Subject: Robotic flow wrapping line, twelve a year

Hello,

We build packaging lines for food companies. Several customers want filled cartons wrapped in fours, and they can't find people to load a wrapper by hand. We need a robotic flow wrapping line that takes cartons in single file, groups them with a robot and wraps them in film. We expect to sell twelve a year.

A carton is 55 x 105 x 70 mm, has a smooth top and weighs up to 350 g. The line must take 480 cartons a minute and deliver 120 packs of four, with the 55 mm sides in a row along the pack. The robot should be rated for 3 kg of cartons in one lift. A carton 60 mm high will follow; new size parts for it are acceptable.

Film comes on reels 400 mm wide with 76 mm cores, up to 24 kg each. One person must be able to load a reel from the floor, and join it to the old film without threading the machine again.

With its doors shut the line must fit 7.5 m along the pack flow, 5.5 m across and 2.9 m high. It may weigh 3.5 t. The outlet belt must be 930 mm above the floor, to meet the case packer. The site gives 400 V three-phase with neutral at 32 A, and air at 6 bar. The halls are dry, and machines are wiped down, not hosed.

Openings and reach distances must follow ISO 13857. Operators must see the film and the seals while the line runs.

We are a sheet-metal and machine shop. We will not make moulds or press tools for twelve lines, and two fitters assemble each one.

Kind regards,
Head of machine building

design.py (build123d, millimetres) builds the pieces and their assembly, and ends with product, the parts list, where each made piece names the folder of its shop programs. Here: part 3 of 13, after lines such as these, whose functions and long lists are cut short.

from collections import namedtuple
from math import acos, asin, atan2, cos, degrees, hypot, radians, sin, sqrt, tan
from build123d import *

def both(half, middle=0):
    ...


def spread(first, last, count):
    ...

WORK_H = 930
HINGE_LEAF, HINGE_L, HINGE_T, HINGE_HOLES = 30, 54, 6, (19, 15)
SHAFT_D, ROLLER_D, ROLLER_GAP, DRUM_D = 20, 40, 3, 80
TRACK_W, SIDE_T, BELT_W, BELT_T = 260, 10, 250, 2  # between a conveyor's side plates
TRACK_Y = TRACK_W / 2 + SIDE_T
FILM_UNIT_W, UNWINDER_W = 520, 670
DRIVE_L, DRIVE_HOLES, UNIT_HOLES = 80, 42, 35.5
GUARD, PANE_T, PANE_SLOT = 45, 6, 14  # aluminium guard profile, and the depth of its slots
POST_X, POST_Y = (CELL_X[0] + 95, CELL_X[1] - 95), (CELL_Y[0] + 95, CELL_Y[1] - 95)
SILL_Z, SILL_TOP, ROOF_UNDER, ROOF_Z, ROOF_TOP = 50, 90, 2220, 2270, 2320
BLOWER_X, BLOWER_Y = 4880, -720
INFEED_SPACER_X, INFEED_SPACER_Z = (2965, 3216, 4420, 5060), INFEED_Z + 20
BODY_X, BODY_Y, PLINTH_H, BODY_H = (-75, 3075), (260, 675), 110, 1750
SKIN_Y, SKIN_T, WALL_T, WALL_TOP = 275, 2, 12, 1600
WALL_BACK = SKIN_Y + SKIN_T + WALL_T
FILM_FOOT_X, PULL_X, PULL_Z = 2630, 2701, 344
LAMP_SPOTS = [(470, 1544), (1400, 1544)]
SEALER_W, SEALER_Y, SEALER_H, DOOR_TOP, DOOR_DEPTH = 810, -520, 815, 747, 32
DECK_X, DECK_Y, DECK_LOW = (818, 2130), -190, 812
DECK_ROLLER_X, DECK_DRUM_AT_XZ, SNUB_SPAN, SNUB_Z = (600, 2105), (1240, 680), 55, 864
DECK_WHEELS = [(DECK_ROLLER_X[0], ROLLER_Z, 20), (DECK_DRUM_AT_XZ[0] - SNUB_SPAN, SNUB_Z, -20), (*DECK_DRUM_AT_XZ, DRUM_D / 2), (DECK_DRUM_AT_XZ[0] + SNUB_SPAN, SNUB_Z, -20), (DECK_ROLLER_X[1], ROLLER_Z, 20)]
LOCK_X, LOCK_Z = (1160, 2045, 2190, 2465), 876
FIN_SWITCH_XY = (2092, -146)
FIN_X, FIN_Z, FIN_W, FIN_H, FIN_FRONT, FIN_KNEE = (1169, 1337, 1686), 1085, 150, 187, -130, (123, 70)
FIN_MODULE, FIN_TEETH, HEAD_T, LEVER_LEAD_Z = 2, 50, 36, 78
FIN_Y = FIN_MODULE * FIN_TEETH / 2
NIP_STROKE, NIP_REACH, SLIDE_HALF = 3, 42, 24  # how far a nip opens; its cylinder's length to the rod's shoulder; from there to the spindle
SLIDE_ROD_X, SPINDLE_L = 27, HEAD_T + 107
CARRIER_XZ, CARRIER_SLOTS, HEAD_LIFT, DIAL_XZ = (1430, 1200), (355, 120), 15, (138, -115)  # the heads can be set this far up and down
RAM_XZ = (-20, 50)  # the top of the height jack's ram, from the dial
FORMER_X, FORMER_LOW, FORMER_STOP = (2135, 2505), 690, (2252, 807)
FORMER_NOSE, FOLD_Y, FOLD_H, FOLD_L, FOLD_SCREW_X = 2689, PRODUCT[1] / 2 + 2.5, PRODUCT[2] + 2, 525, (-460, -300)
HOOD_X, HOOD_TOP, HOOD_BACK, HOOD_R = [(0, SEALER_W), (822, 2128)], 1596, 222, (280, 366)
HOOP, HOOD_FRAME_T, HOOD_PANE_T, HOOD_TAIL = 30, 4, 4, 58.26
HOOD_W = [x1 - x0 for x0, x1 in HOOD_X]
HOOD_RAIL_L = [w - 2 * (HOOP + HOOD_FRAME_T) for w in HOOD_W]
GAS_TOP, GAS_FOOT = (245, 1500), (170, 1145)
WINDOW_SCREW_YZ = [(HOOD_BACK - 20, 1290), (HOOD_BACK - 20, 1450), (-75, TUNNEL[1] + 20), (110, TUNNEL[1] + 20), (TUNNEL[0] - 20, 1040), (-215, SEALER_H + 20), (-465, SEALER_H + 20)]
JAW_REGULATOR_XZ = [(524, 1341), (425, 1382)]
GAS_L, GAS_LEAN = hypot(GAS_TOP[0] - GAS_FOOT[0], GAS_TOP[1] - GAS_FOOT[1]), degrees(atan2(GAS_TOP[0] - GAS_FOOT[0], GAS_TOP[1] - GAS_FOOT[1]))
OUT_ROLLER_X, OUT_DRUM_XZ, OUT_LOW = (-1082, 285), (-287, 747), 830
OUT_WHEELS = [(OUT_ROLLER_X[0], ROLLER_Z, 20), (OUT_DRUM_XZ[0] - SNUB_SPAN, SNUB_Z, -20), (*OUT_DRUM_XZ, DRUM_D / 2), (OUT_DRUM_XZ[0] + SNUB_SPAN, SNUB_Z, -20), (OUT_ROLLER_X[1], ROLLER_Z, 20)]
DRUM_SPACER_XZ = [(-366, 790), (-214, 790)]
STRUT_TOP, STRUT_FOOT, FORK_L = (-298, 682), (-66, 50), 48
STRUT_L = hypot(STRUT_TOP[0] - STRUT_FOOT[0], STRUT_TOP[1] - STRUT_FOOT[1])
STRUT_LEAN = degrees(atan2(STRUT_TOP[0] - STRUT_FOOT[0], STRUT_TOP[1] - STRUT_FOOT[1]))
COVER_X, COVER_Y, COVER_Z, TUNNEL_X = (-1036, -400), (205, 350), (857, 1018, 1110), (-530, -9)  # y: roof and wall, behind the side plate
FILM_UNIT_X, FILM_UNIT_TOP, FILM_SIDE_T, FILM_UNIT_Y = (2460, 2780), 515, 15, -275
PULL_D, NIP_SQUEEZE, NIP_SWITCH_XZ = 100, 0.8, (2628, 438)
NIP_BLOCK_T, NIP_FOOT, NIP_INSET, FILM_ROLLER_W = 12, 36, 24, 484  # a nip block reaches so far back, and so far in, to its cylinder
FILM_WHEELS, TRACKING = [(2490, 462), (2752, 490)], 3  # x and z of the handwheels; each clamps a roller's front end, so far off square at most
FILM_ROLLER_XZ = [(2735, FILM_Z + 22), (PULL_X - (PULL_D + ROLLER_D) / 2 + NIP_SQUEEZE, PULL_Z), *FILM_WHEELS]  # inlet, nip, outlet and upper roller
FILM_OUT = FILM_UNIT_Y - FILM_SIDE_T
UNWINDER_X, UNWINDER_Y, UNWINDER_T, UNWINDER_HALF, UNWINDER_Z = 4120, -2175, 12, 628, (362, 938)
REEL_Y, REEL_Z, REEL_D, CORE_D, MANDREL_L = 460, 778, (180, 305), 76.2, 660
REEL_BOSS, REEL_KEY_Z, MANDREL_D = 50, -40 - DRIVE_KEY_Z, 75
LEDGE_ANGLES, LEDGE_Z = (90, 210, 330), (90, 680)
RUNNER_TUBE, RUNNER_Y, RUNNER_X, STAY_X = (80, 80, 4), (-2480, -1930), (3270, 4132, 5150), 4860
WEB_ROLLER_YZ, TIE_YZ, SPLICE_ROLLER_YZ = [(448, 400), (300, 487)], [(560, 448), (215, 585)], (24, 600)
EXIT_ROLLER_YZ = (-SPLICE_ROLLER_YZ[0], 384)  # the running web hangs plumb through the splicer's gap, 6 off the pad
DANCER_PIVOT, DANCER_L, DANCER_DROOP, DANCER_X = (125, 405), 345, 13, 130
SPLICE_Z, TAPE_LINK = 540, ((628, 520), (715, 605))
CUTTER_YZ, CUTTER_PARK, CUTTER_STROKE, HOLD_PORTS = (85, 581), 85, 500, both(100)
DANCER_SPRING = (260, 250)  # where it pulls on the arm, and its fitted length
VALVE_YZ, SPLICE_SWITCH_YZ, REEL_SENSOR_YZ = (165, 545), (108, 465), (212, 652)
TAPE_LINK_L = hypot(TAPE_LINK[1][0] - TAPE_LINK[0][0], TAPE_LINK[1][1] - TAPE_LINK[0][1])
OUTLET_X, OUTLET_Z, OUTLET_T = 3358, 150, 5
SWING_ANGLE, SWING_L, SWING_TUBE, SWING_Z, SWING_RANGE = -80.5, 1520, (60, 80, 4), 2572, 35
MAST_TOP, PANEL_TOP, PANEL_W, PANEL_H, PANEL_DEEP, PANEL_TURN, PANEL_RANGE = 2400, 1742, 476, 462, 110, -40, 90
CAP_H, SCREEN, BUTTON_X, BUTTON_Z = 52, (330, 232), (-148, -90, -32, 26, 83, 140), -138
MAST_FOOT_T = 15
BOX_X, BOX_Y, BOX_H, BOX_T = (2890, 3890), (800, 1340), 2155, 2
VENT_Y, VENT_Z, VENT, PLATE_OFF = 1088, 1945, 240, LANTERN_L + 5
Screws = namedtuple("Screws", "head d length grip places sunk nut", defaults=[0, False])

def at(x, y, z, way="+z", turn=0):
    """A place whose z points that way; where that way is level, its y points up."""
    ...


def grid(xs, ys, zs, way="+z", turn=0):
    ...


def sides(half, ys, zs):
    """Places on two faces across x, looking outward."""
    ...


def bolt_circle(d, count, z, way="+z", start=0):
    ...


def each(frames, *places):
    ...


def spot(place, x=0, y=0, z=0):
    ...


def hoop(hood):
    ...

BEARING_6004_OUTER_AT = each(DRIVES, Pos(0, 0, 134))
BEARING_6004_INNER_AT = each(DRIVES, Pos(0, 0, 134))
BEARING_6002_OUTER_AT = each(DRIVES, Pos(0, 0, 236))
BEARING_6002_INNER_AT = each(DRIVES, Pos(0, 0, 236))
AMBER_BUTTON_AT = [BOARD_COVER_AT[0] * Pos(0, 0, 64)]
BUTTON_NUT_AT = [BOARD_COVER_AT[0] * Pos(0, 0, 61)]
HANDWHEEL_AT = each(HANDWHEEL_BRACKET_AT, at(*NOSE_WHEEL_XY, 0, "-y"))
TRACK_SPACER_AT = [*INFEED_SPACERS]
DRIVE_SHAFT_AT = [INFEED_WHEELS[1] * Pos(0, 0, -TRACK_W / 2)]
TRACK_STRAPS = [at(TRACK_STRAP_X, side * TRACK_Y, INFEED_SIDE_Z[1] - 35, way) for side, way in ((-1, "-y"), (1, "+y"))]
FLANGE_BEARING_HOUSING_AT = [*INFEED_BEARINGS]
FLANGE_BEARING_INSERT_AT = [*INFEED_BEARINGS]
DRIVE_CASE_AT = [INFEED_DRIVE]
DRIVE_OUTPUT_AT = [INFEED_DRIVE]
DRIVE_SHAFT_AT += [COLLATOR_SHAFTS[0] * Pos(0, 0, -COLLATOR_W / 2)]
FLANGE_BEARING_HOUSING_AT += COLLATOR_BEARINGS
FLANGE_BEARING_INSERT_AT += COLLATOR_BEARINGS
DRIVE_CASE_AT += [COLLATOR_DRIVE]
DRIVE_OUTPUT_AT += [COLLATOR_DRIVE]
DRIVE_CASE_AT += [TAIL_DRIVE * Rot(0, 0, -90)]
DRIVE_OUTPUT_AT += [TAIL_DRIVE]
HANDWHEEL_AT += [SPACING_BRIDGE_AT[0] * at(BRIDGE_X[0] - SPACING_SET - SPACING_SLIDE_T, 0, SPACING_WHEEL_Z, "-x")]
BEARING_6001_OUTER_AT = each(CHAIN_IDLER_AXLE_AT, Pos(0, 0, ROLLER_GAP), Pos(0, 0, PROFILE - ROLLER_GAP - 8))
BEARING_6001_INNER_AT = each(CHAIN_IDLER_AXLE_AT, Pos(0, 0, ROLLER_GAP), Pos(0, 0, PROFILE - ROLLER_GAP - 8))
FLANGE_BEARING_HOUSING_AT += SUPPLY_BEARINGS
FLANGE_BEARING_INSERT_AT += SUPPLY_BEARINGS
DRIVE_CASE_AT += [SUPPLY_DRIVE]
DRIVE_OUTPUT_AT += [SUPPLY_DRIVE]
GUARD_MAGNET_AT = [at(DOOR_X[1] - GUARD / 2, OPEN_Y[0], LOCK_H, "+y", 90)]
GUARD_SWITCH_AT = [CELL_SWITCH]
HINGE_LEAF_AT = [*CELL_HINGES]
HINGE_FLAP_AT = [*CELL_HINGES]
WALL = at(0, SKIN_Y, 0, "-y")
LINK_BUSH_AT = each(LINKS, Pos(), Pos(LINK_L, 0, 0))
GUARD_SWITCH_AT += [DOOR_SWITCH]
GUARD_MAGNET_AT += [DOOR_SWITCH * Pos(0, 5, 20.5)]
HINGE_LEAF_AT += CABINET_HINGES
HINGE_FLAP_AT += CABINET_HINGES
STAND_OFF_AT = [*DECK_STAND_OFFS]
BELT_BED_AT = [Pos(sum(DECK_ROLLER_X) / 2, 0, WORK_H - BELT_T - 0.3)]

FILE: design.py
DECK_BED_SCREWS = Screws("button", 6, 25, 10, each(BELT_BED_AT[:1], *grid((-560, 560), -TRACK_Y, -18, "-y"), *grid((-560, 560), TRACK_Y, -18, "+y")), nut=True)
DECK_ROLLERS = [at(x, -TRACK_W / 2, z, "+y") for x, z, r in DECK_WHEELS if abs(r) == ROLLER_D / 2]
DECK_DRUM = at(DECK_DRUM_AT_XZ[0], -TRACK_W / 2, DECK_DRUM_AT_XZ[1], "+y")
BELT_ROLLER_AXLE_AT = [*DECK_ROLLERS]
BELT_ROLLER_AT = [*DECK_ROLLERS]
BEARING_6001_OUTER_AT += each(DECK_ROLLERS, Pos(0, 0, ROLLER_GAP), Pos(0, 0, TRACK_W - ROLLER_GAP - 8))
BEARING_6001_INNER_AT += each(DECK_ROLLERS, Pos(0, 0, ROLLER_GAP), Pos(0, 0, TRACK_W - ROLLER_GAP - 8))
DRUM_SHELL_AT = [DECK_DRUM]
DRUM_HUB_AT = each([DECK_DRUM], Pos(0, 0, 3), Pos(0, 0, TRACK_W - 23))
DRIVE_SHAFT_AT += [DECK_DRUM]
DECK_DRUM_FLANGE = DECK_DRUM * at(0, 0, -SIDE_T, "-z")
BEARING_FLANGE_AT = [DECK_DRUM_FLANGE]
DECK_DRUM_FLANGE_SCREWS = Screws("button", 5, 16, 8, each([DECK_DRUM_FLANGE], *bolt_circle(73, 4, 8, start=45)))
BEARING_6004_OUTER_AT += [DECK_DRUM_FLANGE * Pos(0, 0, 4)]
BEARING_6004_INNER_AT += [DECK_DRUM_FLANGE * Pos(0, 0, 4)]
DECK_DRUM_DRIVE = DECK_DRUM * at(0, 0, TRACK_W + SIDE_T, turn=0)
DRIVE_CASE_AT += [DECK_DRUM_DRIVE]
DRIVE_OUTPUT_AT += [DECK_DRUM_DRIVE]
DECK_DRUM_DRIVE_SCREWS = Screws("cap", 6, 20, 10, each([DECK_DRUM_DRIVE], *grid(both(DRIVE_HOLES), both(DRIVE_HOLES), 10)))
DECK_DRUM_DRIVE_SET_SCREWS = Screws("set", 6, 8, 0, [DECK_DRUM_DRIVE * at(-18, 0, DRIVE_L + 7, "-x")])
DECK_ROLLER_SCREWS = Screws("button", 6, 16, 10, each(DECK_ROLLERS, at(0, 0, -SIDE_T, "-z"), at(0, 0, TRACK_W + SIDE_T)))
DECK_BELT_AT = [Pos()]
DECK_DRIVE_COVER_AT = [Pos(DECK_DRUM_AT_XZ[0], -TRACK_Y, 560)]
DECK_DRIVE_COVER_SCREWS = Screws("button", 4, 10, 2, each(DECK_DRIVE_COVER_AT, *grid(136, -2, (30, 220), "-y")))
DECK_FASCIA_AT = [Pos(DECK_X[0], DECK_Y, WORK_H)]
REAR_DECK_SHEET_AT = [Pos(DECK_X[0], BELT_W / 2 + 4, WORK_H)]
DECK_SHEET_SCREWS = Screws("button", 4, 10, 2, grid(spread(DECK_X[0] + 100, DECK_X[1] - 100, 2), both(TRACK_Y - 5), WORK_H))
CAM_LOCK_AT = grid(LOCK_X[:2], DECK_Y, LOCK_Z, "-y")
BUTTON_NUT_AT += grid(LOCK_X[:2], DECK_Y + 2, LOCK_Z, "-y")
SIDE_GUIDE_AT = [at(1500, side * (TRACK_Y - 5), WORK_H, turn=90 - 90 * side) for side in (-1, 1)]
SIDE_GUIDE_SCREWS = Screws("button", 5, 16, 4, each(SIDE_GUIDE_AT, *grid((-450, 0, 450), 0, 2)))

# Fin sealer: three heads over the product, the middle one hot
FIN_HEADS = grid(FIN_X, 0, FIN_Z)
FIN_SPINDLES = each(FIN_HEADS, *grid(0, both(FIN_Y), 0))
HEAD_CARRIER_AT = [WALL * Pos(*CARRIER_XZ, 0)]
HEAD_CARRIER_SCREWS = Screws("cap", 10, 35, 22, each(HEAD_CARRIER_AT, *grid(both(CARRIER_SLOTS[0]), both(CARRIER_SLOTS[1]), 20)))

HEAD_PLATE_AT = [*FIN_HEADS]
HEAD_PLATE_SCREWS = Screws("cap", 10, 35, 10, each(FIN_HEADS, *grid(both(45), SKIN_Y - 10, HEAD_T / 2, "+y")), sunk=10)
SPINDLE_SLIDE_AT = FIN_SPINDLES[::2]
SLIDE_RODS = each(FIN_HEADS, *grid(both(SLIDE_ROD_X), FIN_FRONT + 82, HEAD_T / 2, "+y"))
NIP_CYLINDER_AT = each(SPINDLE_SLIDE_AT, at(0, -SLIDE_HALF - NIP_REACH, HEAD_T / 2, "+y"))
FIN_CYLINDER_SCREWS = Screws("button", 4, 10, 4, each(NIP_CYLINDER_AT, *grid(0, both(10), -4, "-z")))
BEARING_6002_OUTER_AT += each(FIN_SPINDLES, Pos(0, 0, 4), Pos(0, 0, HEAD_T - 9))
BEARING_6002_INNER_AT += each(FIN_SPINDLES, Pos(0, 0, 4), Pos(0, 0, HEAD_T - 9))
FIN_SPINDLE_AT = FIN_SPINDLES[::2] + SLIDE_RODS
FIN_DRIVE_SPINDLE_AT = FIN_SPINDLES[1::2]
FIN_HEATER_AT = [FIN_HEADS[1]]
FIN_HEATER_SCREWS = Screws("cap", 5, 30, 20, each(FIN_HEATER_AT, *grid(both(58), 0, -20, "-z")), sunk=36)
FIN_WHEEL_AT = [*FIN_SPINDLES]
FIN_GEAR_AT = each(FIN_HEADS, at(0, -FIN_Y, HEAD_T, turn=180 / FIN_TEETH), at(0, FIN_Y, HEAD_T))
FIN_GEAR_SCREWS = Screws("set", 6, 8, 0, each(FIN_GEAR_AT, at(15.5, 0, 7, "+x")))
GEAR_BRIDGE_AT = each(FIN_HEADS, Pos(0, FIN_Y, HEAD_T))
GEAR_BRIDGE_SCREWS = Screws("cap", 6, 20, 5, each(GEAR_BRIDGE_AT, *grid(both(36), 92, 5)))
FIN_DRIVES = each(FIN_HEADS, at(0, FIN_Y, HEAD_T + 40, turn=90))
FIN_DRIVE_CASE_AT = [*FIN_DRIVES]
FIN_DRIVE_OUTPUT_AT = [*FIN_DRIVES]
FIN_DRIVE_SCREWS = Screws("button", 5, 16, 10, each(FIN_DRIVES, *grid(both(31), both(31), 10)))
FIN_DRIVE_SET_SCREWS = Screws("set", 6, 8, 0, each(FIN_DRIVES, at(-15.5, 0, 67, "-x")))
HEAD_COVER_AT = [*FIN_HEADS]
HEAD_CHEEK_AT = each(FIN_HEADS, *grid(both(FIN_W / 2 - 1), 0, 0))
HEAD_COVER_SCREWS = Screws("button", 4, 10, 2, each(FIN_HEADS, *grid(both(52), FIN_FRONT, HEAD_T / 2, "-y")))
GAP_INDICATOR_AT = each(FIN_HEADS, Pos(0, FIN_FRONT + FIN_KNEE[1] / 2, (FIN_KNEE[0] + FIN_H) / 2) * Rot(degrees(atan2(FIN_H - FIN_KNEE[0], FIN_KNEE[1])), 0, 0))
GAP_INDICATOR_SCREWS = Screws("button", 5, 16, 5, each(GAP_INDICATOR_AT, *grid(0, both(30), 5)), nut=True)
HEAD_LEVER_AT = each(FIN_HEADS, at(0, FIN_FRONT, 55, "-y"))
HEAD_LEVER_SCREWS = Screws("button", 5, 16, 4, each(HEAD_LEVER_AT, at(-12, 42, 4), at(15, -8, 4)), nut=True)
HEATER_BOX_AT = [FIN_HEADS[1] * Pos(0, 60, FIN_H)]
HEATER_BOX_SCREWS = Screws("button", 5, 16, 4, each(HEATER_BOX_AT, *grid(0, both(56), 4)), nut=True)
REGULATOR_KNOB_AT = each(HEAD_CARRIER_AT, *grid((150, 255), 115, 20))
HEIGHT_DIAL_AT = [HEAD_CARRIER_AT[0] * Pos(*DIAL_XZ, 0)]
HEIGHT_JACK_AT = [*HEIGHT_DIAL_AT]
HEIGHT_JACK_SCREWS = Screws("cap", 6, 20, 10, each(HEIGHT_JACK_AT, *grid(both(36, RAM_XZ[0] / 2), both(35), 8)))

# Former: folds the film, which comes from below, round the product
FORMER = Pos(FORMER_X[0], 0, WORK_H)
FORMER_REAR_CHEEK_AT = [FORMER]
FORMER_FRONT_CHEEK_AT = [FORMER]
FORMER_BELLY_AT = [FORMER]
FORMER_TABLE_AT = [FORMER]
FORMER_SCREWS = Screws("button", 6, 25, 14, grid((2180, 2460), WALL_BACK, 895, "+y") + grid(2400, WALL_BACK, 730, "+y"))
FORMING_BOX_AT = [FORMER * Pos(15, 0, -2)]
NOSE = Pos(FORMER_NOSE, 0, WORK_H)
FOLDING_PLATE_AT = [NOSE]
FRONT_FOLDING_PLATE_AT = [NOSE]
FORMING_BOX_SCREWS = Screws("button", 5, 16, 4, each([NOSE], *grid(FOLD_SCREW_X, both(100), 2)))
FORMER_CHEEK_AT = each(FORMING_BOX_AT, *grid(0, both(TRACK_W / 2 + 1), 0))
FORMER_CHEEK_SCREWS = Screws("button", 5, 16, 2, each(FORMING_BOX_AT, *grid((120, 300), -TRACK_W / 2 - 2, 15, "-y"), *grid((120, 300), TRACK_W / 2 + 2, 15, "+y")), nut=True)
CAM_LOCK_AT += grid(LOCK_X[2:], DECK_Y, LOCK_Z, "-y")
BUTTON_NUT_AT += grid(LOCK_X[2:], DECK_Y + 3, LOCK_Z, "-y")
FORMER_BUTTON = at(FORMER_STOP[0], DECK_Y, FORMER_STOP[1], "-y")
BUTTON_NUT_AT += [FORMER_BUTTON * Pos(0, 0, -3)]
STOP_COLLAR_AT = [FORMER_BUTTON]
STOP_BUTTON_AT = [FORMER_BUTTON]

# Hoods
HOODS = [Pos(sum(span) / 2, 0, 0) for span in HOOD_X]
HOOD_SIDES = [(x + side * HOOD_FRAME_T, side, way) for span in HOOD_X for x, side, way in zip(span, (1, -1), ("+x", "-x"))]
HOOD_RAILS = [HOODS[0] * at(0, SEALER_Y + HOOP / 2, SEALER_H + HOOP / 2, "-y"), HOODS[1] * Pos(*hoop(1)[2]) * Rot(135, 0, 0) * Pos(0, HOOP / 2, 0)]
HINGE_LEDGE_AT = [at(0, SKIN_Y - 25, HOOD_TOP - 15, "+x")]
HINGE_LEDGE_SCREWS = Screws("button", 6, 25, 14, grid(spread(60, 2000, 5), WALL_BACK, HOOD_TOP - 15, "+y"), nut=True)
JAW_HOOD_HOOP_AT = each(HOODS[:1], *grid(both((HOOD_RAIL_L[0] + HOOP) / 2), 0, 0))
FIN_HOOD_HOOP_AT = each(HOODS[1:], *grid(both((HOOD_RAIL_L[1] + HOOP) / 2), 0, 0))
JAW_HOOD_RAIL_AT = each([HOODS[0] * Pos(0, HOOD_BACK - 17.5, HOOD_TOP - HOOP / 2), HOOD_RAILS[0] * Rot(180, 0, 0)], at(-HOOD_RAIL_L[0] / 2, 0, 0, "+x"))
FIN_HOOD_RAIL_AT = each([HOODS[1] * Pos(0, HOOD_BACK - 17.5, HOOD_TOP - HOOP / 2), HOOD_RAILS[1] * Rot(180, 0, 0)], at(-HOOD_RAIL_L[1] / 2, 0, 0, "+x"))
JAW_HOOD_FRAME_AT = each(HOODS[:1], *grid(both((HOOD_W[0] - HOOD_FRAME_T) / 2), 0, 0))
FIN_HOOD_FRAME_AT = each(HOODS[1:], *grid(both((HOOD_W[1] - HOOD_FRAME_T) / 2), 0, 0))
HOOD_HANDLE_AT = each(HOOD_RAILS, Pos(0, 0, HOOP / 2))
JAW_HOOD_PANE_AT = [HOODS[0]]
FIN_HOOD_PANE_AT = [HOODS[1]]
HOOD_PANE_SCREWS = Screws("button", 5, 16, 4, each(JAW_HOOD_HOOP_AT, *grid(0, (150, -200), HOOD_TOP + HOOD_PANE_T), *grid(0, SEALER_Y - HOOD_PANE_T, (890, 1250), "-y")) + each(FIN_HOOD_HOOP_AT, *grid(0, (160, 90), HOOD_TOP + HOOD_PANE_T)) + each(HOOD_RAILS[1:], *grid(both((HOOD_RAIL_L[1] + HOOP) / 2), 26, HOOP / 2 + HOOD_PANE_T)), nut=True)
JAW_HOOD_WINDOW_AT = each(HOODS[:1], *grid(both(HOOD_W[0] / 2 + 2), 0, 0))
FIN_HOOD_WINDOW_AT = [HOODS[1] * Pos(HOOD_W[1] / 2 + 2, 0, 0)]
WINDOW_SCREWS = Screws("button", 4, 10, 4, [window * sides(2, y, z)[side] for window, side, count in zip(JAW_HOOD_WINDOW_AT + FIN_HOOD_WINDOW_AT, (0, 1, 1), (7, 7, 5)) for y, z in WINDOW_SCREW_YZ[:count]])
JAW_REGULATORS = each([WALL], *[Pos(x, z, 0) for x, z in JAW_REGULATOR_XZ])
REGULATOR_KNOB_AT += JAW_REGULATORS
SPRING_PEG_AT = [at(x, *GAS_FOOT, way) for x, side, way in HOOD_SIDES]
HOOD_SWITCHES = [Pos(200, SEALER_Y + HOOP + 22, SEALER_H), Pos(*FIN_SWITCH_XY, WORK_H)]
GUARD_SWITCH_AT += HOOD_SWITCHES
JAW_HOOD_SWITCH_SCREWS = Screws("cap", 5, 30, 17, each(HOOD_SWITCHES[:1], *grid(both(20), 0, 15)), sunk=5, nut=True)
FIN_HOOD_SWITCH_SCREWS = Screws("cap", 5, 30, 15, each(HOOD_SWITCHES[1:], *grid(both(20), 0, 15)), sunk=5, nut=True)
GUARD_MAGNET_AT += [HOOD_SWITCHES[0] * Pos(0, -2, 21), HOOD_SWITCHES[1] * Pos(2, 0, 22)]
SPRING_BRACKET_AT = [Pos(x, SKIN_Y, GAS_TOP[1]) * Rot(0, 90 - 90 * side, 0) for x, side, way in HOOD_SIDES]
SPRING_BRACKET_SCREWS = Screws("button", 6, 16, 6, each(SPRING_BRACKET_AT, *grid(34, -4, both(17), "-y")))
GAS_SPRING_AT = [Pos(x + side * 11, *GAS_TOP) * Rot(-GAS_LEAN, 0, 0) for x, side, way in HOOD_SIDES]
SPRING_PEG_AT += [at(x, *GAS_TOP, way) for x, side, way in HOOD_SIDES]
PEG_SCREWS = Screws("button", 8, 20, 0, each(SPRING_PEG_AT, Pos(0, 0, 22.5)))
HOOD_FILLER_AT = grid(HOOD_X[0], SKIN_Y, 0)
HOOD_FILLER_SCREWS = Screws("button", 6, 16, 6, each(HOOD_FILLER_AT, *grid(28, -4, (960, 1100, 1420), "-y")))
MACHINE_LAMP_AT = [WALL * Pos(x, z, 0) for x, z in LAMP_SPOTS]
HOOD_LAMP_SCREWS = Screws("button", 5, 16, 6, each(MACHINE_LAMP_AT[:2], *grid(both(321), 0, 4)))
HOOD_HINGES = [place * at(x, HOOD_BACK + 1.5, HOOD_TOP + HINGE_T, "-x") for place, wide in zip(HOODS, HOOD_W) for x in both(wide / 2 - 110)]
HINGE_LEAF_AT += HOOD_HINGES
HINGE_FLAP_AT += HOOD_HINGES
HOOD_HINGE_SCREWS = Screws("button", 5, 16, 6, each(HOOD_HINGES, *grid(both(HINGE_HOLES[0]), 0, both(HINGE_HOLES[1]), "+y")), nut=True)

# Discharge: an overhung belt on two struts
OUT_STAND_OFFS = grid((145, 240), TRACK_Y, 852, "+y")
STAND_OFF_AT += OUT_STAND_OFFS
OUT_WALL_SCREWS = Screws("cap", 10, 35, 14, each(OUT_STAND_OFFS, Pos(0, 0, WALL_BACK - TRACK_Y)))
DISCHARGE_SIDE_AT = grid(0, both(TRACK_Y - SIDE_T / 2), 0)
OUT_SIDE_SCREWS = Screws("button", 8, 20, 10, each(OUT_STAND_OFFS, at(0, 0, -SIDE_T, "-z")))
OUT_BED = Pos(sum(OUT_ROLLER_X) / 2, 0, WORK_H - BELT_T - 0.3)
BELT_BED_AT += [OUT_BED]
OUT_BED_SCREWS = Screws("button", 6, 25, 10, each([OUT_BED], *grid((-560, 560), -TRACK_Y, -18, "-y"), *grid((-560, 560), TRACK_Y, -18, "+y")), nut=True)
OUT_SPACERS = grid((*both(13, -933), *both(13, -493)), -TRACK_W / 2, OUT_LOW + 14, "+y")
TRACK_SPACER_AT += OUT_SPACERS
OUT_SPACER_SCREWS = Screws("button", 8, 20, 10, each(OUT_SPACERS, at(0, 0, -SIDE_T, "-z"), at(0, 0, TRACK_W + SIDE_T)))
LOW_SPACERS = [at(x, -TRACK_W / 2, z, "+y") for x, z in DRUM_SPACER_XZ] + grid(INFEED_SPACER_X[:2], -TRACK_W / 2, INFEED_SPACER_Z - 50, "+y")
TRACK_SPACER_AT += LOW_SPACERS
LOW_SPACER_SCREWS = Screws("button", 8, 20, 10, each(LOW_SPACERS, at(0, 0, -SIDE_T, "-z"), at(0, 0, TRACK_W + SIDE_T)))
OUT_ROLLERS = [at(x, -TRACK_W / 2, z, "+y") for x, z, r in OUT_WHEELS if abs(r) == ROLLER_D / 2]
OUT_DRUM = at(OUT_DRUM_XZ[0], -TRACK_W / 2, OUT_DRUM_XZ[1], "+y")
BELT_ROLLER_AXLE_AT += OUT_ROLLERS
BELT_ROLLER_AT += OUT_ROLLERS
BEARING_6001_OUTER_AT += each(OUT_ROLLERS, Pos(0, 0, ROLLER_GAP), Pos(0, 0, TRACK_W - ROLLER_GAP - 8))
BEARING_6001_INNER_AT += each(OUT_ROLLERS, Pos(0, 0, ROLLER_GAP), Pos(0, 0, TRACK_W - ROLLER_GAP - 8))
DRUM_SHELL_AT += [OUT_DRUM]
DRUM_HUB_AT += each([OUT_DRUM], Pos(0, 0, 3), Pos(0, 0, TRACK_W - 23))
DRIVE_SHAFT_AT += [OUT_DRUM]
OUT_DRUM_FLANGE = OUT_DRUM * at(0, 0, -SIDE_T, "-z")
BEARING_FLANGE_AT += [OUT_DRUM_FLANGE]
OUT_DRUM_FLANGE_SCREWS = Screws("button", 5, 16, 8, each([OUT_DRUM_FLANGE], *bolt_circle(73, 4, 8, start=45)))
BEARING_6004_OUTER_AT += [OUT_DRUM_FLANGE * Pos(0, 0, 4)]
BEARING_6004_INNER_AT += [OUT_DRUM_FLANGE * Pos(0, 0, 4)]
OUT_ROLLER_SCREWS = Screws("button", 6, 16, 10, each(OUT_ROLLERS, at(0, 0, -SIDE_T, "-z"), at(0, 0, TRACK_W + SIDE_T)))
OUT_DRIVE = OUT_DRUM * at(0, 0, TRACK_W + SIDE_T, turn=-115)
WORM_MOTOR_CASE_AT = [OUT_DRIVE]
WORM_MOTOR_OUTPUT_AT = [OUT_DRUM * Pos(0, 0, TRACK_W + SIDE_T)]
OUT_DRIVE_SCREWS = Screws("cap", 6, 20, 10, each([OUT_DRIVE], *bolt_circle(82, 3, 10, start=60)))
DISCHARGE_BELT_AT = [Pos()]
DRUM_GUARD_AT = [Pos(OUT_DRUM_XZ[0] - 82, 0, (OUT_LOW + OUT_DRUM_XZ[1] - 78) / 2) * Rot(0, 180 + degrees(atan2(OUT_LOW - OUT_DRUM_XZ[1] + 78, 100)), 0)]
OUT_GUARD_SCREWS = Screws("button", 4, 10, 2, each(DRUM_GUARD_AT, *grid(both(45), both(TRACK_Y - 5), 2)))
STRUT_LUG_AT = grid(0, both(TRACK_Y - SIDE_T / 2), STRUT_FOOT[1])
STRUT_LUG_SCREWS = Screws("button", 6, 25, 17, each(STRUT_LUG_AT, *grid(17, 0, (-24, 14), "+x")))
STRUTS = each(STRUT_LUG_AT, Pos(STRUT_FOOT[0], 0, 0) * Rot(0, STRUT_LEAN, 0))
STRUT_AT = [*STRUTS]
STRUT_FORK_AT = each(STRUTS, at(0, 0, FORK_L, "-z"), at(0, 0, STRUT_L - FORK_L, turn=180))
STRUT_SCREWS = Screws("button", 8, 20, 7, each(STRUTS, *grid(0, -12, (0, STRUT_L), "-y")))
PERFORATED_COVER_AT = [Pos(COVER_X[0], TRACK_Y + 2, COVER_Z[0])]
PERFORATED_COVER_SCREWS = Screws("button", 4, 10, 2, each(PERFORATED_COVER_AT, *grid((-17, COVER_X[1] - COVER_X[0] + 17), 0, (12, 57), "+y")))
COVER_HANDLE_AT = [Pos(-645, TRACK_Y + 60, COVER_Z[2])]
COVER_HANDLE_SCREWS = Screws("button", 4, 10, 2, each(COVER_HANDLE_AT, *grid(both(45), 0, -2, "-z")))
TUNNEL_AT = [Pos(TUNNEL_X[0], 0, WORK_H)]
TUNNEL_STRAP_AT = grid((-320, -55), -TRACK_Y, WORK_H - 3, "-y") + grid((-320, -55), TRACK_Y, WORK_H - 3, "+y")
TUNNEL_STRAP_SCREWS = Screws("button", 5, 16, 6, each(TUNNEL_STRAP_AT, Pos(0, -20, 6)))
TUNNEL_SCREWS = Screws("button", 4, 10, 4, each(TUNNEL_STRAP_AT, at(0, 20, -4, "-z")))
TUNNEL_STRAP_AT += TRACK_STRAPS
NOZZLE_RAIL_AT = [at(-685, -TRACK_Y, 914, "-y")]
NOZZLE_RAIL_SCREWS = Screws("cap", 5, 30, 22, each(NOZZLE_RAIL_AT, *grid(both(106), 0, 22)), sunk=6)
BUTTON_BOX_AT = [at(-202, -TRACK_Y, 872, "-y")]
BUTTON_BOX_SCREWS = Screws("cap", 4, 25, 19, each(BUTTON_BOX_AT, *grid(both(61), both(33), 19)), sunk=37)
AMBER_BUTTON_AT += [BUTTON_BOX_AT[0] * Pos(36, 0, 56)]
STOP_COLLAR_AT += [BUTTON_BOX_AT[0] * Pos(-18, 0, 56)]
STOP_BUTTON_AT += [BUTTON_BOX_AT[0] * Pos(-18, 0, 56)]

# Film unit: pulls the web from under the cell and sends it up to the former
FILM_UNIT_FLOOR_AT = [Pos(FILM_FOOT_X, FILM_UNIT_Y, PLINTH_H)]
FILM_UNIT_FLOOR_SCREWS = Screws("cap", 8, 45, 20, each(FILM_UNIT_FLOOR_AT, *grid(-35, (60, 460), 20)), nut=True)
FILM_UNIT_SIDE_AT = grid(PULL_X, (FILM_OUT, FILM_UNIT_Y + FILM_UNIT_W), PULL_Z)
FILM_ROLLERS = [at(x, FILM_UNIT_Y, z, "+y") for x, z in FILM_ROLLER_XZ[:1] + FILM_WHEELS]
FILM_TIES = [at(x, FILM_UNIT_Y, z, "+y") for x, z in ((2485, 390), (2610, 492), (2485, 190))]
FILM_ROLLER_AXLE_AT = each(FILM_ROLLERS, at(0, 0, FILM_UNIT_W, "-z"))
FILM_ROLLER_AT = [*FILM_ROLLER_AXLE_AT]
BEARING_6001_OUTER_AT += each(FILM_ROLLERS, Pos(0, 0, FILM_UNIT_W - FILM_ROLLER_W + ROLLER_GAP), Pos(0, 0, FILM_UNIT_W - ROLLER_GAP - 8))
BEARING_6001_INNER_AT += each(FILM_ROLLERS, Pos(0, 0, FILM_UNIT_W - FILM_ROLLER_W + ROLLER_GAP), Pos(0, 0, FILM_UNIT_W - ROLLER_GAP - 8))
FILM_ENDS = at(0, 0, -FILM_SIDE_T, "-z"), at(0, 0, FILM_UNIT_W + FILM_SIDE_T)
FILM_UNIT_SCREWS = Screws("button", 6, 25, 15, each(FILM_ROLLERS[:1], *FILM_ENDS) + each(FILM_ROLLERS[1:], FILM_ENDS[1]) + each(FILM_TIES + grid(spread(*both(45, FILM_FOOT_X), 3), FILM_UNIT_Y, PLINTH_H + 10, "+y"), *FILM_ENDS))
NIP = Pos(FILM_ROLLER_XZ[1][0], FILM_UNIT_Y + FILM_UNIT_W / 2, PULL_Z)
NIP_ROLLERS = [NIP * at(0, -FILM_ROLLER_W / 2, 0, "+y")]
NIP_AXLE_AT = [*NIP_ROLLERS]
FILM_ROLLER_AT += NIP_ROLLERS
BEARING_6001_OUTER_AT += each(NIP_ROLLERS, Pos(0, 0, ROLLER_GAP), Pos(0, 0, FILM_ROLLER_W - ROLLER_GAP - 8))
BEARING_6001_INNER_AT += each(NIP_ROLLERS, Pos(0, 0, ROLLER_GAP), Pos(0, 0, FILM_ROLLER_W - ROLLER_GAP - 8))
NIP_BLOCK_AT = [NIP * Rot(turn, 0, 0) * Pos(0, -(FILM_ROLLER_W + NIP_BLOCK_T) / 2, 0) for turn in (0, 180)]
NIP_AXLE_SCREWS = Screws("button", 6, 25, NIP_BLOCK_T, each(NIP_ROLLERS, at(0, 0, -NIP_BLOCK_T, "-z"), Pos(0, 0, FILM_ROLLER_W + NIP_BLOCK_T)))
PULL_CYLINDERS = [at(*spot(place, -NIP_FOOT - NIP_REACH, NIP_INSET), "+x") for place in NIP_BLOCK_AT]
NIP_CYLINDER_AT += PULL_CYLINDERS
NIP_PISTON_AT = [*NIP_CYLINDER_AT]
PULL_CYLINDER_SCREWS = Screws("cap", 4, 25, 12, each(PULL_CYLINDERS, *[at(v, v, -12, "-z") for v in both(13)]))
NIP_BAR = NIP * at(-NIP_FOOT - NIP_REACH - 6, -FILM_UNIT_W / 2, 0, "+y")
NIP_BAR_SCREWS = Screws("button", 6, 25, 15, each([NIP_BAR], *grid(0, both(11), -FILM_SIDE_T, "-z"), *grid(0, both(11), FILM_UNIT_W + FILM_SIDE_T)))
FILM_LID_AT = [Pos(0, FILM_UNIT_Y + FILM_UNIT_W / 2, FILM_UNIT_TOP)]
FILM_LID_SCREWS = Screws("button", 5, 16, 4, each(FILM_LID_AT, *grid((2520, 2722), both((FILM_UNIT_W + FILM_SIDE_T) / 2), 4)))
PULL = at(PULL_X, FILM_UNIT_Y, PULL_Z, "+y")
PULL_SHAFT_AT = [PULL * Rot(0, 0, -90)]
PULL_ROLLER_AT = [PULL]
BEARING_CAP_AT = [PULL * at(0, 0, -FILM_SIDE_T, "-z")]
BEARING_CAP_SCREWS = Screws("button", 6, 25, 18, each(BEARING_CAP_AT, *bolt_circle(100, 3, 18, start=90)))
BEARING_6004_OUTER_AT += BEARING_CAP_AT
BEARING_6004_INNER_AT += BEARING_CAP_AT
PULL_DRIVE = PULL * at(0, 0, FILM_UNIT_W + FILM_SIDE_T, turn=-90)
DRIVE_CASE_AT += [PULL_DRIVE]
DRIVE_OUTPUT_AT += [PULL_DRIVE]
PULL_DRIVE_SCREWS = Screws("cap", 6, 20, 10, each([PULL_DRIVE], *grid(both(DRIVE_HOLES), both(DRIVE_HOLES), 10)))
PULL_DRIVE_SET_SCREWS = Screws("set", 6, 8, 0, [PULL_DRIVE * at(-18, 0, DRIVE_L + 7, "-x")])
HANDWHEEL_AT += [at(x, FILM_OUT, z, "-y") for x, z in FILM_WHEELS]
NIP_SWITCH_AT = [at(NIP_SWITCH_XZ[0], FILM_OUT, NIP_SWITCH_XZ[1], "-y")]
NIP_SWITCH_SCREWS = Screws("button", 4, 10, 4, each(NIP_SWITCH_AT, *grid(both(40), 0, 4)))
FILM_GUARD_AT = [at(FILM_UNIT_X[0], FILM_UNIT_Y + FILM_UNIT_W / 2, 280, "-x")]
FILM_GUARD_SCREWS = Screws("button", 6, 16, 8, each(FILM_GUARD_AT, *grid(both((FILM_UNIT_W + FILM_SIDE_T) / 2), both(115), 8)))
PHOTOCELL_AT = [FILM_GUARD_AT[0] * Pos(-70, 50, 8)]
FILM_SWITCH = FILM_GUARD_AT[0] * Pos(-220, 50, 8)
GUARD_SWITCH_AT += [FILM_SWITCH]
GUARD_MAGNET_AT += [FILM_GUARD_AT[0] * Pos(30 - FILM_UNIT_W / 2, 50, -15)]
FILM_SENSOR_SCREWS = Screws("cap", 4, 25, 16, each(PHOTOCELL_AT[:1], *grid(both(10), 8, 16)))
FILM_SWITCH_SCREWS = Screws("cap", 5, 30, 20, each([FILM_SWITCH], *grid(0, both(12), 20)))

# Unwinder: two driven reels, a splicer between them and a sprung dancer under each
UNWINDER = at(UNWINDER_X, UNWINDER_Y, 0, "-x")  # its x runs toward the operator, its z along the reels
REELS = each([UNWINDER], *grid((REEL_Y, -REEL_Y), REEL_Z, 0))
WING_SPOTS = [[UNWINDER * Pos(side * y, z, 0) for side in (1, -1) for y, z in spots] for spots in (WEB_ROLLER_YZ + [SPLICE_ROLLER_YZ], TIE_YZ + [(165, 470)])]
WEB_ROLLERS, WEB_TIES = WING_SPOTS
EXIT_ROLLER = UNWINDER * Pos(*EXIT_ROLLER_YZ, 0)
NEAR_RUNNER_AT = [at(RUNNER_X[0], RUNNER_Y[0], 40, "+x", 90)]
FAR_RUNNER_AT = [at(RUNNER_X[0] + 40, RUNNER_Y[1], 40, "+x", 90)]
RUNNER_CAP_AT = each(NEAR_RUNNER_AT + FAR_RUNNER_AT, Rot(0, -30, 0))
RUNNER_TIE_AT = grid((3560, UNWINDER_X - 40), RUNNER_Y[0] + 40, 40, "+y")
CELL_TIE_AT = grid((3500, UNWINDER_X - 20), RUNNER_Y[1] + 40, 40, "+y")
TIE_FLANGE_AT = grid((3500, UNWINDER_X - 20), -1058, 40, "+y")
UNWINDER_POST_AT = grid(UNWINDER_X - 40, RUNNER_Y, 80) + grid(STAY_X, RUNNER_Y[1], 80)
UNWINDER_GUSSET_AT = [Pos(UNWINDER_X - 80, RUNNER_Y[0] - 24, 80)]
UNWINDER_PLATE_AT = [UNWINDER]
CELL_TIE_AT += [at(UNWINDER_X + UNWINDER_T, RUNNER_Y[1], UNWINDER_Z[0] + 100, "+x")]
REEL_HOUSING_AT = [*REELS]
REEL_HOUSING_SCREWS = Screws("button", 8, 20, 10, each(REELS, *bolt_circle(170, 4, 10, start=45)))
BEARING_6207_OUTER_AT = each(REELS, Pos(0, 0, -39), Pos(0, 0, REEL_BOSS - 17))
BEARING_6207_INNER_AT = each(REELS, Pos(0, 0, -39), Pos(0, 0, REEL_BOSS - 17))
REEL_SPINDLE_AT = each(REELS, Rot(0, 0, -90))
REEL_MANDREL_AT = [*REELS]
MANDREL_LEDGE_AT = each(REELS, *[Rot(0, 0, angle) for angle in LEDGE_ANGLES])
WHITE_REEL_AT = [REELS[0]]
CLEAR_REEL_AT = [REELS[1]]
NEAR_REEL_DRIVE = REELS[0] * at(0, 0, -40, "-z", 90)
DRIVE_CASE_AT += [NEAR_REEL_DRIVE]
DRIVE_OUTPUT_AT += [NEAR_REEL_DRIVE]
NEAR_REEL_DRIVE_SCREWS = Screws("cap", 6, 20, 10, each([NEAR_REEL_DRIVE], *grid(both(DRIVE_HOLES), both(DRIVE_HOLES), 10)))
NEAR_REEL_DRIVE_SET_SCREWS = Screws("set", 6, 8, 0, [NEAR_REEL_DRIVE * at(-18, 0, DRIVE_L + 7, "-x")])
FAR_REEL_DRIVE = REELS[1] * at(0, 0, -40, "-z", 90)
DRIVE_CASE_AT += [FAR_REEL_DRIVE]
DRIVE_OUTPUT_AT += [FAR_REEL_DRIVE]
FAR_REEL_DRIVE_SCREWS = Screws("cap", 6, 20, 10, each([FAR_REEL_DRIVE], *grid(both(DRIVE_HOLES), both(DRIVE_HOLES), 10)))
FAR_REEL_DRIVE_SET_SCREWS = Screws("set", 6, 8, 0, [FAR_REEL_DRIVE * at(-18, 0, DRIVE_L + 7, "-x")])
WEB_TIE_BAR_AT = [*WEB_TIES]
WEB_ROLLER_AXLE_AT = [*WEB_ROLLERS, EXIT_ROLLER]
WEB_ROLLER_AT = [*WEB_ROLLERS, EXIT_ROLLER]
BEARING_6001_OUTER_AT += each(WEB_ROLLER_AT, Pos(0, 0, ROLLER_GAP), Pos(0, 0, UNWINDER_W - ROLLER_GAP - 8))
BEARING_6001_INNER_AT += each(WEB_ROLLER_AT, Pos(0, 0, ROLLER_GAP), Pos(0, 0, UNWINDER_W - ROLLER_GAP - 8))
SPLICE_BAR_AT = each([UNWINDER], *grid((19, -135), SPLICE_Z, 0))
SPLICE_CYLINDER_AT = [UNWINDER * at(-120, SPLICE_Z, UNWINDER_W / 2, "+x", -90)]
SPLICE_CYLINDER_SCREWS = Screws("cap", 8, 45, 30, each(SPLICE_CYLINDER_AT, *grid(both(36), 0, -30, "-z")))
SPLICE_PISTON_AT = [*SPLICE_CYLINDER_AT]
PRESS_BAR_AT = [*SPLICE_CYLINDER_AT]
PRESS_PAD_AT = [*SPLICE_CYLINDER_AT]
PRESS_BAR_SCREWS = Screws("cap", 6, 20, 12, each(SPLICE_CYLINDER_AT, *grid(both(36), 10, 90)))

PRESS_BAR_AT += [NIP_BAR * at(-84, 0, FILM_UNIT_W / 2, "+x", 90)]
CUTTER_RAIL_AT = each([UNWINDER], *grid((CUTTER_YZ[0], -CUTTER_YZ[0]), CUTTER_YZ[1], 0))
CUTTER_SLIDE_AT = each(CUTTER_RAIL_AT, Pos(0, 0, CUTTER_PARK))
CUTTER_SCREWS = Screws("cap", 4, 25, 12, each(CUTTER_RAIL_AT, *grid(both(7), 0, -UNWINDER_T, "-z")))
DANCERS = [UNWINDER * at(side * DANCER_PIVOT[0], DANCER_PIVOT[1], DANCER_X, turn=90 - side * (90 + DANCER_DROOP)) for side in (1, -1)]
DANCER_ROLLERS = each(DANCERS, Pos(DANCER_L, 0, 0))
DANCER_SHAFT_AT = [*DANCERS]
DANCER_ARM_AT = each(DANCERS[:1], *grid(0, 0, (-SIDE_T, FILM_UNIT_W))) + each(DANCERS[1:], *grid(0, 0, (0, FILM_UNIT_W + SIDE_T), "-z"))
FILM_ROLLER_AXLE_AT += DANCER_ROLLERS
FILM_ROLLER_AXLE_AT += FILM_TIES  # three bare ones tie the film unit's sides
FILM_ROLLER_AT += DANCER_ROLLERS
BEARING_6001_OUTER_AT += each(DANCER_ROLLERS, Pos(0, 0, ROLLER_GAP), Pos(0, 0, FILM_ROLLER_W - ROLLER_GAP - 8))
BEARING_6001_INNER_AT += each(DANCER_ROLLERS, Pos(0, 0, ROLLER_GAP), Pos(0, 0, FILM_ROLLER_W - ROLLER_GAP - 8))
DANCER_BEARINGS = each([UNWINDER], *grid((DANCER_PIVOT[0], -DANCER_PIVOT[0]), DANCER_PIVOT[1], -UNWINDER_T, "-z"))
FLANGE_BEARING_HOUSING_AT += DANCER_BEARINGS
FLANGE_BEARING_INSERT_AT += DANCER_BEARINGS
DANCER_BEARING_SCREWS = Screws("button", 8, 20, 8, each(DANCER_BEARINGS, *grid(both(UNIT_HOLES), 0, 8)))
DANCER_ROLLER_SCREWS = Screws("button", 6, 16, 10, each(DANCER_ROLLERS, at(0, 0, -SIDE_T, "-z"), at(0, 0, FILM_UNIT_W + SIDE_T)))
DANCER_HOOKS = [Pos(spot(place, DANCER_SPRING[0], 0, -SIDE_T - 60)) for place in DANCERS]
SPRING_POST_AT = each(DANCERS, at(DANCER_SPRING[0], 0, -SIDE_T, "-z")) + each(DANCER_HOOKS, at(60, 0, DANCER_SPRING[1], "-x"))
DANCER_SPRING_AT = [*DANCER_HOOKS]
SPLICER_PLATE_AT = [UNWINDER * Pos(0, 0, UNWINDER_W)]
LINK_BUSH_AT += each(DANCERS, Pos(0, 0, UNWINDER_W - DANCER_X + 5.5))
WING_PLATE_AT = each([UNWINDER * Pos(0, 0, UNWINDER_W + SIDE_T / 2)], Pos(), Rot(0, 180, 0))
WEB_FRONT_SCREWS = Screws("button", 6, 25, 10, each(WEB_ROLLERS[:2] + WEB_ROLLERS[3:5] + WEB_TIES + SPLICE_BAR_AT[1:], Pos(0, 0, UNWINDER_W + SIDE_T)))
WEB_REAR_SCREWS = Screws("button", 6, 25, 12, each(WEB_ROLLERS + WEB_TIES + SPLICE_BAR_AT, at(0, 0, -UNWINDER_T, "-z")))
EXIT_REAR_SCREWS = Screws("button", 6, 25, UNWINDER_T, [EXIT_ROLLER * at(0, 0, -UNWINDER_T, "-z")])
EXIT_FRONT_SCREWS = Screws("button", 6, 25, SIDE_T, [EXIT_ROLLER * Pos(0, 0, UNWINDER_W + SIDE_T)])
DIAGRAM_PLATE_AT = [UNWINDER * Pos(0, 568, UNWINDER_W + SIDE_T)]
DIAGRAM_PLATE_SCREWS = Screws("button", 6, 25, 12, each(SPLICE_BAR_AT[:1] + WEB_ROLLERS[2::3], Pos(0, 0, UNWINDER_W + SIDE_T + 2)))
DIAGRAM_CORNER_SCREWS = Screws("button", 4, 10, 2, each(DIAGRAM_PLATE_AT, *grid(both(108), 47, 2)))
LEVER_VALVE_AT = each([UNWINDER], *grid(both(VALVE_YZ[0]), VALVE_YZ[1], UNWINDER_W + SIDE_T))
SPLICE_SWITCH = UNWINDER * at(*SPLICE_SWITCH_YZ, UNWINDER_W + SIDE_T, turn=90)
NIP_SWITCH_AT += [SPLICE_SWITCH]
SPLICE_SWITCH_SCREWS = Screws("button", 4, 10, 4, each([SPLICE_SWITCH], *grid(both(40), 0, 4)))
REEL_SENSOR_AT = each([UNWINDER], at(*REEL_SENSOR_YZ, 0, turn=27), at(-REEL_SENSOR_YZ[0], REEL_SENSOR_YZ[1], 0, turn=153))
LEVER_VALVE_SCREWS = Screws("button", 4, 10, 4, each(LEVER_VALVE_AT, at(13, 25, 4), at(-13, -25, 4)))
DANCER_SENSORS = each([UNWINDER], *grid(both(DANCER_PIVOT[0] + 6), 485, 0))
PHOTOCELL_AT += DANCER_SENSORS
DANCER_SENSOR_SCREWS = Screws("cap", 4, 25, 16, each(DANCER_SENSORS, *grid(both(10), 8, 16)))
TAPE_ARMS = [UNWINDER * at(side * (TAPE_LINK[0][0] - 15), TAPE_LINK[0][1] - 15, 0, turn=90 - side * 45) for side in (1, -1)]
TAPE_LINK_AT = each(TAPE_ARMS, Pos(), Pos(0, 0, UNWINDER_W - SIDE_T))
TAPE_ROD_AT = each(TAPE_ARMS, Pos(TAPE_LINK_L + 22, 0, 0))
FILM_CLIP_AT = each(TAPE_ROD_AT, *grid(0, 0, (210, 490)))
TAPE_ROD_SCREWS = Screws("button", 6, 16, 10, each(TAPE_ROD_AT, at(0, 0, 0, "-z"), Pos(0, 0, UNWINDER_W)))
TAPE_FRONT_SCREWS = Screws("button", 8, 20, 10, each(TAPE_ARMS, Pos(0, 0, UNWINDER_W + SIDE_T)))
TAPE_REAR_SCREWS = Screws("button", 8, 20, 12, each(TAPE_ARMS, at(0, 0, -UNWINDER_T, "-z")))
UNWINDER_COVER_AT = [UNWINDER]
UNWINDER_COVER_SCREWS = Screws("button", 4, 10, 2, each([UNWINDER], *grid(UNWINDER_HALF + 2, (420, 880), -6, "+x"), *grid(-UNWINDER_HALF - 2, (420, 880), -6, "-x")))
UNWINDER_LID_SCREWS = Screws("button", 4, 10, 2, each([UNWINDER], *grid((-560, 0, 560), UNWINDER_Z[1] + 2, -6, "+y")))
UNWINDER_STOP_BASE_AT = [Pos(UNWINDER_X + 10, UNWINDER_Y + 400, UNWINDER_Z[1] + 2)]
UNWINDER_STOP_SCREWS = Screws("button", 4, 10, 2, each(UNWINDER_STOP_BASE_AT, *grid(35, both(35), -2, "-z")))
WHITE_WEB_AT = [UNWINDER]
OUTLET_BAR = at(OUTLET_X, RUNNER_Y[1], OUTLET_Z, "+x")
OUTLET_POST_AT = [at(OUTLET_X + k * UNWINDER_W, RUNNER_Y[1], RUNNER_TUBE[1], turn=180 * k) for k in (0, 1)]
WEB_TIE_BAR_AT += [OUTLET_BAR]
OUTLET_BAR_SCREWS = Screws("button", 6, 16, 5, each([OUTLET_BAR], at(0, 0, -OUTLET_T, "-z"), Pos(0, 0, UNWINDER_W + OUTLET_T)))
OUTLET_POST_SCREWS = Screws("button", 6, 16, 5, each(OUTLET_POST_AT, *grid(26, both(21), OUTLET_T)), nut=True)
CELL_TIE_SCREWS = Screws("cap", 6, 20, 8, each(TIE_FLANGE_AT, at(0, SILL_TOP + GUARD / 2 - 40, 0, "-z")))

# Swing arm and operator panel
MAST = Pos(POST_X[0] + 20, POST_Y[0] + 73, 0)
SWING = MAST * at(0, 0, SWING_Z, turn=SWING_ANGLE)
PANEL_HEAD = at(*spot(SWING, SWING_L)[:2], PANEL_TOP, turn=PANEL_TURN)
PANEL_FACE = PANEL_HEAD * at(0, -PANEL_DEEP / 2, -PANEL_H / 2, "-y")
MAST_FOOT_AT = [MAST * Pos(0, 0, ROOF_TOP)]
MAST_FOOT_SCREWS = Screws("cap", 8, 45, MAST_FOOT_T, each(MAST_FOOT_AT, *grid((20, 90), -92, MAST_FOOT_T), *grid((-42, 2), 92, MAST_FOOT_T)), nut=True)
MAST_AT = [MAST * Pos(0, 0, ROOF_TOP + MAST_FOOT_T)]
MAST_HEAD_AT = [MAST * Pos(0, 0, MAST_TOP)]
SWIVEL_BASE_AT = [*MAST_HEAD_AT]
SWIVEL_SCREWS = Screws("cap", 8, 45, 32, each(MAST_HEAD_AT, *grid(both(64), both(64), 32)))
SWIVEL_ELBOW_AT = [SWING]
SWING_BEAM_AT = [SWING * at(25, 0, 0, "+x")]
ARM_ELBOW_AT = [SWING * Pos(SWING_L, 0, 0)]
DROP_TUBE_AT = [SWING * at(SWING_L, 0, -45, "-z", 90)]
COUPLING_HEAD_AT = [SWING * Pos(SWING_L, 0, PANEL_TOP - SWING_Z)]
SWING_ARM_SCREWS = Screws("button", 8, 20, 7, [SWING * at(x, side * 37, z, way) for x, z in ((52, 0), (SWING_L - 70, 0), (SWING_L, -67), (SWING_L, PANEL_TOP + 52 - SWING_Z)) for side, way in ((-1, "-y"), (1, "+y"))], nut=True)
COUPLING_FLANGE_AT = [PANEL_HEAD]
PANEL_CAP_AT = [PANEL_HEAD, PANEL_HEAD * at(0, 0, -PANEL_H, "-z")]
PANEL_COUPLING_SCREWS = Screws("button", 6, 16, 6, each([PANEL_HEAD], *grid(both(30), both(26), -6, "-z")))
PANEL_SIDE_AT = each([PANEL_HEAD], *grid(both(PANEL_W / 2 - 9), 0, CAP_H - PANEL_H))
PANEL_CAP_SCREWS = Screws("button", 6, 25, 16, each(PANEL_CAP_AT, *grid(both(PANEL_W / 2 - 9), 0, -36)), sunk=36)
PANEL_FRONT_AT = [PANEL_FACE]
TOUCH_PANEL_AT = [PANEL_FACE * Pos(0, 50, 0)]
TOUCH_SCREEN_AT = [*TOUCH_PANEL_AT]
BUTTONS = each([PANEL_FACE], *grid(BUTTON_X, BUTTON_Z, 0))
STOP_COLLAR_AT += [BUTTONS[0]]
STOP_BUTTON_AT += [BUTTONS[0]]
AMBER_BUTTON_AT += BUTTONS[1:3]
GREEN_BUTTON_AT = [BUTTONS[3]]
SELECTOR_SWITCH_AT = BUTTONS[4:]
BUTTON_NUT_AT += each(BUTTONS, Pos(0, 0, -3))
TOUCH_PANEL_SCREWS = Screws("button", 4, 10, 3, each(TOUCH_PANEL_AT, *grid(both(SCREEN[0] / 2 - 5), both(80), -3, "-z")))
PANEL_BACK_AT = [PANEL_HEAD * at(0, PANEL_DEEP / 2, -PANEL_H / 2, "+y")]
PANEL_PLATE_SCREWS = Screws("button", 4, 10, 3, each(PANEL_FRONT_AT + PANEL_BACK_AT, *grid(both(PANEL_W / 2 - 9), both(150), 0)))

# Blower and lamp
BLOWER = Pos(BLOWER_X, BLOWER_Y, ROOF_TOP + 12)
BLOWER_AT = [BLOWER]
BLOWER_SCREWS = Screws("cap", 10, 35, 12, each([BLOWER], *grid(both(96), both(112), -12, "-z")))
CELL_LAMP = at(POST_X[1], sum(POST_Y) / 2, ROOF_UNDER, "-z", 90)
MACHINE_LAMP_AT += [CELL_LAMP]
CELL_LAMP_SCREWS = Screws("button", 5, 16, 4, each([CELL_LAMP], *grid(both(321), 0, 4)))
CAMERA_AT = [at(POST_X[0] + 900, POST_Y[0], ROOF_UNDER, "-z", 90)]
CAMERA_SCREWS = Screws("button", 5, 16, 4, each(CAMERA_AT, *grid(0, both(46), 4)))

# Electrical cabinet, behind the cell
BOX = Pos(sum(BOX_X) / 2, BOX_Y[0], 0)
BOARD_WALL = BOX * at(0, PLATE_OFF, 0, "+y")  # the mounting plate's face
SWITCH_CABINET_BACK_AT = [BOX]
